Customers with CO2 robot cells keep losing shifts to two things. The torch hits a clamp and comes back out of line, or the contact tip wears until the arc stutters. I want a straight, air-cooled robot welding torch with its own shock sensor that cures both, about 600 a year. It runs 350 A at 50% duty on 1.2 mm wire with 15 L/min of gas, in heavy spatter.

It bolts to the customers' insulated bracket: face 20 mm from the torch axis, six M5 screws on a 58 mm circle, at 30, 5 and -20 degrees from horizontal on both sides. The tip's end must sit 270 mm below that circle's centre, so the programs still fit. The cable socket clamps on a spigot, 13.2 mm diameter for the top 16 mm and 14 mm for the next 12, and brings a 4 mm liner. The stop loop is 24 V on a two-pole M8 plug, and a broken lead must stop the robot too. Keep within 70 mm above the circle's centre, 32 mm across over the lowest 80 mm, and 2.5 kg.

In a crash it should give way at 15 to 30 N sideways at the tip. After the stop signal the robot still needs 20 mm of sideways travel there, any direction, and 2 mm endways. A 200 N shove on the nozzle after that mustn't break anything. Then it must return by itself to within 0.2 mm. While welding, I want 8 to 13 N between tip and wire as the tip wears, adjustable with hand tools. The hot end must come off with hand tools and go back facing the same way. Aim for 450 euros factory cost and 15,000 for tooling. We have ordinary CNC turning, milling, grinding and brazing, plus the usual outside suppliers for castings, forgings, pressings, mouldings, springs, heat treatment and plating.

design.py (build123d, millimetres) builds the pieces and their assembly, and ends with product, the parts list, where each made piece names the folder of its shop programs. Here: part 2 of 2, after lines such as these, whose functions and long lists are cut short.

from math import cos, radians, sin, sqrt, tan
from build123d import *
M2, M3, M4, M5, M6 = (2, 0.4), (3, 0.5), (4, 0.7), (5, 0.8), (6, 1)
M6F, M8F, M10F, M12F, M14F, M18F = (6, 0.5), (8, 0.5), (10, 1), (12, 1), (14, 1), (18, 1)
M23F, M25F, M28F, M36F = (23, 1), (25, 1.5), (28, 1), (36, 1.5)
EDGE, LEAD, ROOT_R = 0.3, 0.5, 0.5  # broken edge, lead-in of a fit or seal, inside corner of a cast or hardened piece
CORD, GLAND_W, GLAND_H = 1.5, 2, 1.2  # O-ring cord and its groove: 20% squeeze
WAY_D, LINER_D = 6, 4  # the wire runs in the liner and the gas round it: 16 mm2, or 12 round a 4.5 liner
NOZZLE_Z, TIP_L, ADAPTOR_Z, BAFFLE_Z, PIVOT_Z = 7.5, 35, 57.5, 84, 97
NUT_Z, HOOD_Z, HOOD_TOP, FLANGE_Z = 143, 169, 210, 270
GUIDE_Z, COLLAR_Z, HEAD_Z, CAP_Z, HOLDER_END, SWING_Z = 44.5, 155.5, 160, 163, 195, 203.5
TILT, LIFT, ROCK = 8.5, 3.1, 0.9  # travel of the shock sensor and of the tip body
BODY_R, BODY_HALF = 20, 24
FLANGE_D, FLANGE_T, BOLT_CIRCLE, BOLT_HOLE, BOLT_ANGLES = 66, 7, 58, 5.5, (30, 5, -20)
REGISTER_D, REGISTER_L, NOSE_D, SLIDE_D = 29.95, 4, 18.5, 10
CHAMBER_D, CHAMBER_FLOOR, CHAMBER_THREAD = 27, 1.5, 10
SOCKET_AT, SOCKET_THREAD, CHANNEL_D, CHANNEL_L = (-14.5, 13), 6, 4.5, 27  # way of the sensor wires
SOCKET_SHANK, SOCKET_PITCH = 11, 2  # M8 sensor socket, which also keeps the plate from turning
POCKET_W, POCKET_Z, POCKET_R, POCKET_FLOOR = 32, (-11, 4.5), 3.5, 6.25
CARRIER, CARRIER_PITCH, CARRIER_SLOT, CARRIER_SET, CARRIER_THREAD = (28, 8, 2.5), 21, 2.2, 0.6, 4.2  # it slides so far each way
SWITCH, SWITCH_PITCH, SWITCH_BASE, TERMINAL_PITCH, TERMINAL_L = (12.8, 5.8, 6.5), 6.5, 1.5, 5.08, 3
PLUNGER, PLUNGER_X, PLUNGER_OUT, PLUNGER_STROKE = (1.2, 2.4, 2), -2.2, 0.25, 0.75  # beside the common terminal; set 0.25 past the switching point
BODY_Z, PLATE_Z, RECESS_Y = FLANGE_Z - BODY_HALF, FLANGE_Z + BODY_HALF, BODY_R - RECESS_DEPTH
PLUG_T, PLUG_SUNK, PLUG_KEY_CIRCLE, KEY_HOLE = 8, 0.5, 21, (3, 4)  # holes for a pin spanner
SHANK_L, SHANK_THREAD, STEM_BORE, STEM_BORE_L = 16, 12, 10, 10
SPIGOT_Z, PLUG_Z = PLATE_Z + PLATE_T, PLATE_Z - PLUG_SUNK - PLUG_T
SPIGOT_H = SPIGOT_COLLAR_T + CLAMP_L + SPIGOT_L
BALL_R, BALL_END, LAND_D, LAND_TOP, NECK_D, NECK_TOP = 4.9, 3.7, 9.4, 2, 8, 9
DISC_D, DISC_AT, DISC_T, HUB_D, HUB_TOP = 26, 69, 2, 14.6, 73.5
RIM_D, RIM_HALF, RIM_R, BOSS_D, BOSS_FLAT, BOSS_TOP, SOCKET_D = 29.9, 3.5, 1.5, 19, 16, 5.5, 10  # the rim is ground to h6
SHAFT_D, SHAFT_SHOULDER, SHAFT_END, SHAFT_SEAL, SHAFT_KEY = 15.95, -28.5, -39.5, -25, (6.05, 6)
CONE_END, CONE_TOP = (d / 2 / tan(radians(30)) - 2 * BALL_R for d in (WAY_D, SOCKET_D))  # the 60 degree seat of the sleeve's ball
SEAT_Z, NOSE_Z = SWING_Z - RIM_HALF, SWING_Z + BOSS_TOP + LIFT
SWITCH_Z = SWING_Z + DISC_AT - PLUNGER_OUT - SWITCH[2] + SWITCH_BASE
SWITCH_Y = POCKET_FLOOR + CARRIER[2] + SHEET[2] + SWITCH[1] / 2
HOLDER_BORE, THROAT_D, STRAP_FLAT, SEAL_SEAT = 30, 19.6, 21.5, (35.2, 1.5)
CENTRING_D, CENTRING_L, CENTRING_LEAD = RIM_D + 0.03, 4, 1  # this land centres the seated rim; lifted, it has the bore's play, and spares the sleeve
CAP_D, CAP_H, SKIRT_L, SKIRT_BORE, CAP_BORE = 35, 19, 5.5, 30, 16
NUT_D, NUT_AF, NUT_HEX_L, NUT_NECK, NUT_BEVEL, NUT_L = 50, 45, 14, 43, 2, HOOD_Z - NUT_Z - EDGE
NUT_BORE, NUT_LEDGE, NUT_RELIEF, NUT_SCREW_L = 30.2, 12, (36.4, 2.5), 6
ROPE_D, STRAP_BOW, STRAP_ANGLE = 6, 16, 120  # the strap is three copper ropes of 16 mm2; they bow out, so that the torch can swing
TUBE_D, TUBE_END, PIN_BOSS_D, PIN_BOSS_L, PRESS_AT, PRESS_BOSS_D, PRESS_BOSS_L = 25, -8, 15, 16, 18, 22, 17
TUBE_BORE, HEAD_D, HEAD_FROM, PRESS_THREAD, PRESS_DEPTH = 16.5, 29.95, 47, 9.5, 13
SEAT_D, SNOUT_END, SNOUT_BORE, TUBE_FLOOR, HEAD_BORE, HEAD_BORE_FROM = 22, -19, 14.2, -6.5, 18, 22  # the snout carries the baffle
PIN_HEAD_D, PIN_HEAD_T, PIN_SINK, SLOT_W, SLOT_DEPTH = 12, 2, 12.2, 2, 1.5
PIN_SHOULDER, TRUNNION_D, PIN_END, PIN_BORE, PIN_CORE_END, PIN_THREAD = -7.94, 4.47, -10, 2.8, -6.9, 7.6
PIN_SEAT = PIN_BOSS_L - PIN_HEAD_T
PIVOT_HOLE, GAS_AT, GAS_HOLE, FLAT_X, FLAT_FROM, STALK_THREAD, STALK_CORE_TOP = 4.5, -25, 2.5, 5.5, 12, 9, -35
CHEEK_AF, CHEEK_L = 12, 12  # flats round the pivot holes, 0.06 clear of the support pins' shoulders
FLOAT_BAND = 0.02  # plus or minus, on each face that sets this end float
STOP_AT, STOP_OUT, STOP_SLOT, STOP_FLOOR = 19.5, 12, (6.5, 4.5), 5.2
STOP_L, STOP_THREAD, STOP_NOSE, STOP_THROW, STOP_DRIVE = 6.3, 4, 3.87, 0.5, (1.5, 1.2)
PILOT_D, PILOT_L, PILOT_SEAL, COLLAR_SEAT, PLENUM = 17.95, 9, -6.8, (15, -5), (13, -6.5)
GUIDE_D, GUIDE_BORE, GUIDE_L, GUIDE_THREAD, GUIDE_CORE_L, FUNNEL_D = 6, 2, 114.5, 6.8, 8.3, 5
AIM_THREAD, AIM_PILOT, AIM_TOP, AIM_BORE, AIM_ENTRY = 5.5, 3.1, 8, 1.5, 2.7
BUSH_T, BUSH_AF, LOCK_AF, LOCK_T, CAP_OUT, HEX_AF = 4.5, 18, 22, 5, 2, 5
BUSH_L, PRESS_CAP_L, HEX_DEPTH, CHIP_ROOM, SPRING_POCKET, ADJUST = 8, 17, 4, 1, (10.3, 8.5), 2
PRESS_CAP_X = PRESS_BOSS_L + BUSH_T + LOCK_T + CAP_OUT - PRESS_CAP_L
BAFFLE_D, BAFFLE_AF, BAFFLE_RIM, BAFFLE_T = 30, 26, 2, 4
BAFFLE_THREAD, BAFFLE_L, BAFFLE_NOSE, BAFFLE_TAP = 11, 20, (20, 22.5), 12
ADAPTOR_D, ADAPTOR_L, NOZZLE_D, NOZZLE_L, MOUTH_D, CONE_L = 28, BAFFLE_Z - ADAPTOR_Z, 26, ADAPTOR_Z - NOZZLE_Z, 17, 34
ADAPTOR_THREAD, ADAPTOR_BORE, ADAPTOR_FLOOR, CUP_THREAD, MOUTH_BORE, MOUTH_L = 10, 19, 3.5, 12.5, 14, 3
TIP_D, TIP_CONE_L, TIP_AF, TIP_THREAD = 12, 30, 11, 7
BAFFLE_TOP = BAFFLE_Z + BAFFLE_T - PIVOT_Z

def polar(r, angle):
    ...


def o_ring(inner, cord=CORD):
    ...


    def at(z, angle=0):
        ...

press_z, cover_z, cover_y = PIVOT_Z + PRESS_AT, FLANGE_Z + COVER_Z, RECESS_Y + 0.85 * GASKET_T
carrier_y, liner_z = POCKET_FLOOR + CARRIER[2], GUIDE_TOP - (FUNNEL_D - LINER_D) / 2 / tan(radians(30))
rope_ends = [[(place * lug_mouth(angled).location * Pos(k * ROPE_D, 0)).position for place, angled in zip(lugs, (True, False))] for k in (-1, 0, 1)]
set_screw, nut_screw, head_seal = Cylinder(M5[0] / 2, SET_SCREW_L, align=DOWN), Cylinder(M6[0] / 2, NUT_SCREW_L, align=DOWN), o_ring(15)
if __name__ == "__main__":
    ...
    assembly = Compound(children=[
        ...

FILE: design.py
        at(BODY_Z - SEAL_SEAT[1] / 2) * o_ring(31, 2),  # Holder O-ring-1
        at(SWING_Z + SHAFT_SEAL) * o_ring(13.5),  # Gas O-ring-1
        *[at(z) * head_seal for z in (CAP_Z - GLAND_H / 2, HEAD_Z + PILOT_SEAL)],  # Head O-ring
    ])

    def made(name, material, finish, *threads):
        return name, {"folder": name.lower().replace(" ", "_"), "material": material, "finish": finish, "threads": list(threads)}

    def male(thread, z0, z1):
        return {"male": True, "d": thread[0], "pitch": thread[1], "from": [0, 0, z0], "to": [0, 0, z1]}

    def female(thread, z0, z1):
        return {**male(thread, z0, z1), "male": False}

    def cross(thread, start, end):
        return {**female(thread, 0, 0), "from": start, "to": end}

    def put(*copies, way=(0, 0, -1), travel=40):
        return {"put": list(copies), "from": list(way), "travel": travel}

    def each(name, count):
        return [f"{name}-{k + 1}" for k in range(count)]

    BRASS, CAST, LAMINATE, BROWN = "brass C360", "brass CC754S", "phenolic laminate", "#6b4423 plastic"
    HOT_INSULATOR = "PPS-GF40"
    HARD_COPPER = "copper"

    ABOVE, BEHIND, FRONT, RIGHT, TO_NUT = (0, 0, 1), (0, 1, 0), (0, -1, 0), (1, 0, 0), (*polar(1, STRAP_ANGLE), 0)
    SWITCH_NAME = "ultra-miniature microswitch, pin plunger, 125 V 1 A, 1.5 kV to its mounting"
    product = {
        "name": "Robotic arc welding torch with shock sensor",
        "yearly": 600,
        "pieces": {
            **dict([
                made("Torch body", CAST, "brass", female(M28F, BODY_HALF - CHAMBER_THREAD, BODY_HALF)),
                made("Top plate", BRASS, "brass"),
                made("Cable spigot", BRASS, "brass", male(M14F, -SHANK_L, SHANK_THREAD - SHANK_L)),
                made("Adaptor plug", BRASS, "brass", male(M28F, 0, PLUG_T), female(M14F, 0, PLUG_T)),
                made("Sleeve", BRASS, "brass"),
                made("Switch carrier", "mild steel S235", "zinc steel"),

                made("Holder", "alloy steel 42CrMo4", "nickel"),
                made("Swing shaft", "alloy steel 42CrMo4", "blackened steel", male(M12F, SHAFT_END, SHAFT_SHOULDER)),
                made("Ball ring", "aluminium 6061-T6", "aluminium"),
                made("Hood", "rubber CR", "black rubber"),
                made("Coupling cap", BRASS, "brass", male(M36F, -SKIRT_L, HOOD_Z - CAP_Z), female(M12F, 0, SWING_Z + SHAFT_SHOULDER - CAP_Z)),
                made("Union nut", BRASS, "brass", female(M36F, NUT_LEDGE + NUT_RELIEF[1], NUT_L)),
                made("Nozzle body", CAST, "brass", male(M18F, SNOUT_END, BAFFLE_TOP), cross(M18F, [PRESS_BOSS_L, 0, PRESS_AT], [PRESS_BOSS_L - PRESS_THREAD, 0, PRESS_AT]),
                     *[cross(M8F, [0, side * PIN_SEAT, 0], [0, side * TUBE_BORE / 2, 0]) for side in (1, -1)],
                     cross(M6F, [0, TUBE_D / 2, STOP_AT], [0, TUBE_BORE / 2, STOP_AT])),
                made("Tip body", HARD_COPPER, "silver", female(M10F, TIP_L - PIVOT_Z, TIP_L - PIVOT_Z + STALK_THREAD)),
                made("Shunt head", "copper", "silver"),
                made("Support pin", "phosphor bronze", "bronze", male(M8F, PIN_SHOULDER, 0)),
                made("Stop pin", "phosphor bronze", "bronze", male(M6F, -STOP_THREAD, 0)),
                made("Clamp pin", HOT_INSULATOR, BROWN),
                made("Wire guide", "stainless steel 304", "stainless steel", female(M4, 0, GUIDE_THREAD)),
                made("Guide collar", LAMINATE, BROWN),
                made("Aiming guide", "stainless steel 420", "stainless steel", male(M4, 0, AIM_THREAD)),
                made("Insulating bush", HOT_INSULATOR, BROWN, male(M18F, -BUSH_L, 0), female(M14F, -BUSH_L, BUSH_T)),
                made("Pressure cap", BRASS, "brass", male(M14F, 0, PRESS_CAP_L)),
                made("Lock nut", BRASS, "brass", female(M14F, 0, LOCK_T)),
                made("Baffle", HOT_INSULATOR, BROWN, male(M25F, -BAFFLE_THREAD, 0), female(M18F, BAFFLE_T - BAFFLE_TAP, BAFFLE_T)),
                made("Nozzle adaptor", BRASS, "brass", male(M23F, -ADAPTOR_THREAD, 0), female(M25F, ADAPTOR_L - CUP_THREAD, ADAPTOR_L)),
                made("Nozzle", "copper", "chrome", female(M23F, NOZZLE_L - CUP_THREAD, NOZZLE_L)),
                made("Contact tip", HARD_COPPER, "copper", male(M10F, TIP_L, TIP_L + TIP_THREAD)),
                made("Switch cover", "stainless steel 304", "stainless steel"),
                made("Gasket", "rubber NBR", "black rubber"),
                made("Insulating sheet", "PET", "white plastic"),
                *[made(f"{name} spring", "spring steel", "blackened steel") for name in ("Main", "Sleeve")],
                made("Pressure spring", "stainless spring steel 301", "stainless steel"),  # it stands on the hot tip body
            ]),
            "Microswitch": {"bought": SWITCH_NAME, "finish": "black plastic", "material": "PBT-GF30", "grams": 0.5},
            "Switch plunger": {"bought": SWITCH_NAME, "finish": "red plastic", "material": "PBT-GF30", "grams": 0.05},
            "Sensor socket": {"bought": "2-pole M8 panel socket, all-plastic body, potted leads, 125 V 3 A, 1.5 kV to the panel", "finish": "black plastic",
                              "material": "PA6-GF30", "grams": 3, "threads": [male(M8F, 0, -SOCKET_SHANK)]},
            **{name: {"bought": f"{shape} flat-pressed cable lug 50 mm2, palm 16 x 3.5, for M6", "finish": "tin", "material": "copper", "grams": 11}
               for name, shape in (("Body lug", "angled"), ("Nut lug", "straight"))},
            "Shunt": {"bought": "tubular copper braid 50 mm2, strands of 0.07", "finish": "copper", "material": "braided copper cord", "grams": 14},
            "Ferrule": {"bought": "bare copper sleeve, 16 x 6 with a 1.25 wall as pressed", "finish": "copper", "material": "copper", "grams": 3},
            "Neck pin": {"bought": "hardened dowel pin ISO 8734 A 4x14, m6, 550 to 650 HV", "finish": "steel", "material": "bearing steel 100Cr6", "grams": 1.4},
            "Nut set screw": {"bought": "ISO4026 M6x6"},
            "Snap ring": {"bought": "snap ring for a 30 shaft, flat wire 2.3 x 1.5, groove 28.6", "finish": "blackened steel", "material": "spring steel", "grams": 2.5, "flexible": True},
            "Strap bolt": {"bought": "ISO4017 M6x12", "finish": "brass", "material": "brass"},
            "Lug washer": {"bought": "ISO7089 M6"},
            "Strap washer": {"bought": "DIN137 M6"},
            "Holder screw, thread lock": {"bought": "ISO4762 M3x6"},
            "Cover screw": {"bought": "ISO7045 M2x5"},
            "Carrier screw, thread lock": {"bought": "ISO7045 M2x6"},
            "Switch screw, thread lock": {"bought": "ISO7045 M2x8"},
            "Set screw, thread lock": {"bought": "ISO4026 M5x5"},
            "Key ball": {"bought": "BALL 4"},
            **{f"{name} O-ring": {"bought": f"ORING {size} FKM", "material": "rubber FKM", "finish": "black rubber"} for name, size in (
                ("Spigot", "10.5x1.5"), ("Stem", "7.5x1.5"), ("Swivel", "7.5x1.5"), ("Holder", "31x2"), ("Gas", "13.5x1.5"), ("Head", "15x1.5"))},
        },
        "bodies": {
            "frame": ["Torch body-1"],
            "carrier": ["Switch carrier-1", "Insulating sheet-1", "Microswitch-1", *each("Switch screw, thread lock", 2)],
            "plunger": ["Switch plunger-1"],
            "sleeve": ["Sleeve-1", "Stem O-ring-1", "Swivel O-ring-1"],
            "lower torch": ["Swing shaft-1", "Gas O-ring-1", "Coupling cap-1", "Neck pin-1", "Union nut-1", "Nut set screw-1", "Snap ring-1", "Nozzle body-1",
                            "Shunt head-1", "Shunt-1", "Ferrule-2", *each("Head O-ring", 2), *each("Support pin", 2), "Stop pin-1", *each("Clamp pin", 2),
                            *each("Set screw, thread lock", 2), "Wire guide-1", "Guide collar-1", "Aiming guide-1", "Insulating bush-1",
                            "Baffle-1", "Nozzle adaptor-1", "Nozzle-1", "Nut lug-1", "Lug washer-2", "Strap washer-2", "Strap bolt-2"],
            "tip": ["Tip body-1", "Ferrule-1", "Pressure spring-1", "Contact tip-1"],
            "pressure cap": ["Pressure cap-1"],
            "lock nut": ["Lock nut-1"],
        },
        "joins": [["Ball ring-1", "Holder-1", "press"], ["Guide collar-1", "Wire guide-1", "press"],  # both on a knurl
                  ["Neck pin-1", "Coupling cap-1", "press"], ["Snap ring-1", "Nozzle body-1", "snap"],
                  # Silver braze, CuP 284 (15% silver, 700 C, no flux), under pressure between resistance tongs; no soft solder
                  *[["Shunt-1", copy, "solder"] for copy in ("Tip body-1", "Shunt head-1", *each("Ferrule", 2))],
                  ["Hood-1", "Ball ring-1", "snap"]],  # its lower bead snaps into the coupling cap likewise
        "joints": [
            # The holder's bore and seat carry the swing shaft; the sleeve only rides on it and takes no side load
            {"name": "lift", "type": "slide", "on": "frame", "moves": "sleeve", "at": [0, 0, SWING_Z], "axis": [0, 0, 1], "range": [0, LIFT]},
            {"name": "swing", "type": "ball", "on": "sleeve", "moves": "lower torch", "at": [0, 0, SWING_Z], "axis": [0, 0, 1],
             "range": {"tilt": [-TILT, TILT], "lean": [-TILT, TILT], "turn": [-0.2, 0.2]}},
            # Set through the cover's opening, with a meter on the socket; nominally the switch's case meets the disc before the slots end
            {"name": "trip point", "type": "slide", "on": "frame", "moves": "carrier", "at": [0, carrier_y, SWITCH_Z], "axis": [0, 0, 1],
             "range": [-CARRIER_SET, PLUNGER_OUT], "holds_by": ["Carrier screw, thread lock-1", "Switch carrier-1"]},
            {"name": "switch", "type": "slide", "on": "carrier", "moves": "plunger", "at": [PLUNGER_X, SWITCH_Y, SWING_Z + DISC_AT], "axis": [0, 0, 1],
             "range": [-PLUNGER_OUT, PLUNGER_STROKE]},
            {"name": "rock", "type": "hinge", "on": "lower torch", "moves": "tip", "at": [0, 0, PIVOT_Z], "axis": [0, 1, 0], "range": [-ROCK, ROCK],
             "holds_by": "load"},
            # The pressure cap and its nut can be screwed right off: these are their working ranges
            {"name": "preload", "type": "screw", "on": "lower torch", "moves": "pressure cap", "at": [0, 0, press_z], "axis": [1, 0, 0], "pitch": M14F[1],
             "range": [-360 * ADJUST, 360 * ADJUST], "after": {"lock": 360 * ADJUST}, "holds_by": ["Lock nut-1", "Insulating bush-1"]},
            {"name": "lock", "type": "screw", "on": "pressure cap", "moves": "lock nut", "at": [0, 0, press_z], "axis": [1, 0, 0], "pitch": M14F[1],
             "range": [0, 360 * ADJUST]},
        ],
        "stops": [{"joint": "lift", "at": LIFT, "between": ["Swing shaft-1", "Torch body-1"]},
                  *[{"joint": f"swing.{way}", "at": side * TILT, "between": ["Swing shaft-1", "Torch body-1"]} for way in ("tilt", "lean") for side in (1, -1)],
                  *[{"joint": "rock", "at": side * ROCK, "between": ["Tip body-1", "Stop pin-1"]} for side in (1, -1)]],
        "followers": [{"joint": "lift", "between": ["Swing shaft-1", "Holder-1"], "toward": -1},
                      {"joint": "switch", "between": ["Switch plunger-1", "Sleeve-1"], "toward": 1}],
        "slings": [["Shunt-1", "lower torch", "tip"],
                   ["Hood-1", "frame", "lower torch"]],  # a rubber boot that bends at its waist and stops nothing
        "cables": [
            # The power strap takes the current past seat and springs; each rope is fine-stranded, in a glass sleeve
            *[{"d": ROPE_D, "finish": "grey rubber", "through": [[body, list(point), [0, 0, -1]] for body, point in (
                ("frame", top), ("frame", (top + bottom) / 2 + polar(STRAP_BOW, STRAP_ANGLE)), ("lower torch", bottom))]} for top, bottom in rope_ends],
            # The cable's insulated liner, 2 x 4, is pushed down to the wire guide; it bends at the swing joint and slides in the spigot
            {"d": LINER_D, "finish": "red plastic", "through": [[body, [0, 0, z], [0, 0, -1]] for body, z in (
                ("frame", SPIGOT_Z + SPIGOT_H), ("sleeve", SWING_Z + NECK_TOP), ("lower torch", SWING_Z + CONE_END), ("lower torch", liner_z))]},
            # To the common and the normally open contact, sleeved: closed while the disc presses the plunger
            *[{"d": 1, "finish": finish, "through": [
                ["carrier", [x, SWITCH_Y + side, SWITCH_Z - SWITCH_BASE - TERMINAL_L], [-1, 0, -1]],
                ["frame", [2 * POCKET_R - POCKET_W / 2, SWITCH_Y + side, FLANGE_Z + POCKET_Z[0] + 2], [-1, 0, 0.3]],
                ["frame", [SOCKET_AT[0], SOCKET_AT[1] + side, FLANGE_Z], [0, 0, 1]],
                ["frame", [SOCKET_AT[0], SOCKET_AT[1] + side * SOCKET_PITCH / 2, SPIGOT_Z - SOCKET_SHANK], [0, 0, 1]]]}
            for x, side, finish in ((0, 1, "white plastic"), (-TERMINAL_PITCH, -1, "black plastic"))]],
        "springs": [
            {"copy": "Main spring-1", "from": ["lower torch", [0, 0, SWING_Z + RIM_HALF]], "to": ["frame", [0, 0, BODY_Z - REGISTER_L]]},
            {"copy": "Sleeve spring-1", "from": ["sleeve", [0, 0, SWING_Z + DISC_AT + DISC_T]], "to": ["frame", [0, 0, PLUG_Z]]},
            {"copy": "Pressure spring-1", "from": ["tip", [FLAT_X, 0, press_z]], "to": ["pressure cap", [PRESS_CAP_X + SPRING_POCKET[1], 0, press_z]]},
        ],
        "order": [
            put("Torch body-1"),
            {"group": "switch", "steps": [
                put("Switch carrier-1"), put("Insulating sheet-1", way=BEHIND), put("Microswitch-1", "Switch plunger-1", way=BEHIND),
                put(*each("Switch screw, thread lock", 2), way=BEHIND)]},
            put("@switch", way=BEHIND), put(*each("Carrier screw, thread lock", 2), way=BEHIND),
            put("Main spring-1", travel=70),
            {"group": "sensor", "steps": [  # seat, rim and key ball are packed with moly grease
                put("Holder-1"),
                {"group": "shaft", "steps": [put("Swing shaft-1"), put("Gas O-ring-1")]}, put("@shaft", way=ABOVE, travel=90),
                put("Key ball-1", way=RIGHT), put("Ball ring-1", travel=50), put("Holder O-ring-1", way=ABOVE)]},
            put("@sensor", travel=60), put(*each("Holder screw, thread lock", 4), travel=80),  # a hand press squeezes the main spring meanwhile
            {"group": "sleeve", "steps": [put("Sleeve-1"), put("Swivel O-ring-1"), put("Stem O-ring-1", way=ABOVE)]},
            put("@sleeve", way=ABOVE, travel=100),
            # Plug and spigot take thread lock, against the twist of the cable
            *[put(copy, way=ABOVE) for copy in ("Sleeve spring-1", "Adaptor plug-1", "Top plate-1", "Cable spigot-1", "Sensor socket-1", "Spigot O-ring-1")],
            put("Gasket-1", way=BEHIND), put("Switch cover-1", way=BEHIND), put(*each("Cover screw", 4), way=BEHIND),  # once the switch is wired and set
            put("Hood-1", travel=60), put("Coupling cap-1"),  # 14 Nm with high-strength thread lock, against a hexagon key in the shaft
            put("Neck pin-1"),  # into the hole that lies nearest to +x, until it stands 6 out; the press holds the cap by its M36 thread, to spare the sensor
            {"group": "neck", "steps": [
                put("Nozzle body-1"), put("Union nut-1", way=ABOVE), put("Snap ring-1", way=ABOVE),
                {"group": "tip body", "steps": [  # pressed and brazed over a mandrel, with the head's keyway over the spring's flat
                    # Foil enough for the pressed ends only; cooled jaws keep the free braid dry and the journal hard
                    put("Tip body-1"), *[put(copy, way=ABOVE) for copy in ("Ferrule-1", "Shunt-1", "Ferrule-2", "Shunt head-1")],
                    put("Head O-ring-2", travel=130)]},
                put("@tip body", way=ABOVE, travel=130),
                # The trunnions are burnished with dry moly; the tip body must swing freely, with 0.06 to 0.15 of end float
                put("Support pin-1", way=BEHIND), put("Support pin-2", way=FRONT),  # thread lock holds them, and seals them against the gas
                # The stop pin goes in to the floor of its slot and back one turn. On the finished neck it is set so that a 1.2 rod moves
                # the tip's end 0.7 off the stop; wicking thread lock then holds and seals it
                put("Stop pin-1", way=BEHIND),
                {"group": "guide", "steps": [put("Wire guide-1"), put("Guide collar-1", way=ABOVE)]},
                put("@guide", way=ABOVE, travel=130),  # down to the head's ledge, and turned until its seats show through the support pins
                put("Clamp pin-1", way=BEHIND), put("Clamp pin-2", way=FRONT),
                put("Set screw, thread lock-1", way=BEHIND), put("Set screw, thread lock-2", way=FRONT),  # 0.1 Nm; they centre the aiming guide in the tip body's mouth
                put("Head O-ring-1", way=ABOVE)]},
            # Union nut 25 Nm, on and off against a spanner on the neck's flats: the neck pin holds the cap, and no torque reaches the key ball
            put("@neck"), put("Nut set screw-1", way=(-1, 0, 0)),
            # Thread lock holds and seals the bush, PTFE paste seals the cap; bush and lock nut 3 Nm
            *[put(copy, way=RIGHT) for copy in ("Insulating bush-1", "Pressure spring-1", "Pressure cap-1", "Lock nut-1")],
            *[put(copy, travel=60) for copy in ("Baffle-1", "Nozzle adaptor-1", "Aiming guide-1", "Contact tip-1", "Nozzle-1")],  # aiming guide 0.4 Nm, on its flats
            *[put(copy, travel=20) for copy in ("Body lug-1", "Lug washer-1", "Strap washer-1", "Strap bolt-1")],
            *[put(copy, way=TO_NUT) for copy in ("Nut lug-1", "Lug washer-2", "Strap washer-2", "Strap bolt-2")],  # on the flat of the nut that lies nearest
        ],
        "show": [{"move": {"swing.tilt": TILT}, "seconds": 1}, {"move": {"swing.tilt": 0}, "seconds": 0.6},
                 {"move": {"swing.lean": TILT}, "seconds": 1}, {"move": {"swing.lean": -TILT}, "seconds": 1.4}, {"move": {"swing.lean": 0}, "seconds": 0.6},
                 {"move": {"rock": -ROCK}, "seconds": 0.7}, {"move": {"rock": 0}, "seconds": 0.7}],
        "tolerances": {  # the plays of rim and pivot decide how closely the tip comes back
            "Holder": {"features": [{"at": [0, CENTRING_D / 2, SEAT_Z - BODY_Z + CENTRING_L / 2], "size": "H6"}]},
            "Support pin": {"features": [{"at": [0, TRUNNION_D / 2, PIN_END + 1], "size": "h6"}, {"at": [0, TRUNNION_D / 2 + LEAD, PIN_SHOULDER], "place": FLOAT_BAND}]},
            "Tip body": {"features": [{"at": [0, side * CHEEK_AF / 2, PIVOT_HOLE], "place": FLOAT_BAND} for side in (1, -1)]},
            "Nozzle body": {"features": [{"at": [0, side * PIN_SEAT, PIN_SINK / 2 - 1], "place": FLOAT_BAND} for side in (1, -1)]},
        },
        "spec": {
            "size": [None, None, SPIGOT_Z + SPIGOT_H], "grams": 2000,
            "volts": 24,  # the sensor loop; the metal carries the arc's 350 A, and is insulated by the robot's bracket
            "celsius": [0, 90], "g2_per_hz": 0.01, "hot": {"Contact tip-1": 300, "Nozzle-1": 200},
            "mates": [["Torch body-1", f"PCD {BOLT_CIRCLE}"]],
            "loads": [{"on": "Nozzle-1", "newtons": 200, "way": [1, 0, 0], "at": [0, 0, NOZZLE_Z + 5]}],  # a knock against the tilt stop
            # 15 L/min needs 10 mm2; the narrowest way is the ring gap round the liner, 1 wide and 16 mm2
            "flows": [{"of": "CO2 gas", "bar": 0.5, "in": [(WAY_D + LINER_D) / 4, 0, SPIGOT_Z + SPIGOT_H - 2], "out": [5, 0, NOZZLE_Z + 1], "bore": 1}],
        },
        "stands": False, "mounted": ["Torch body-1"], "part_of": "welding robot",
    }
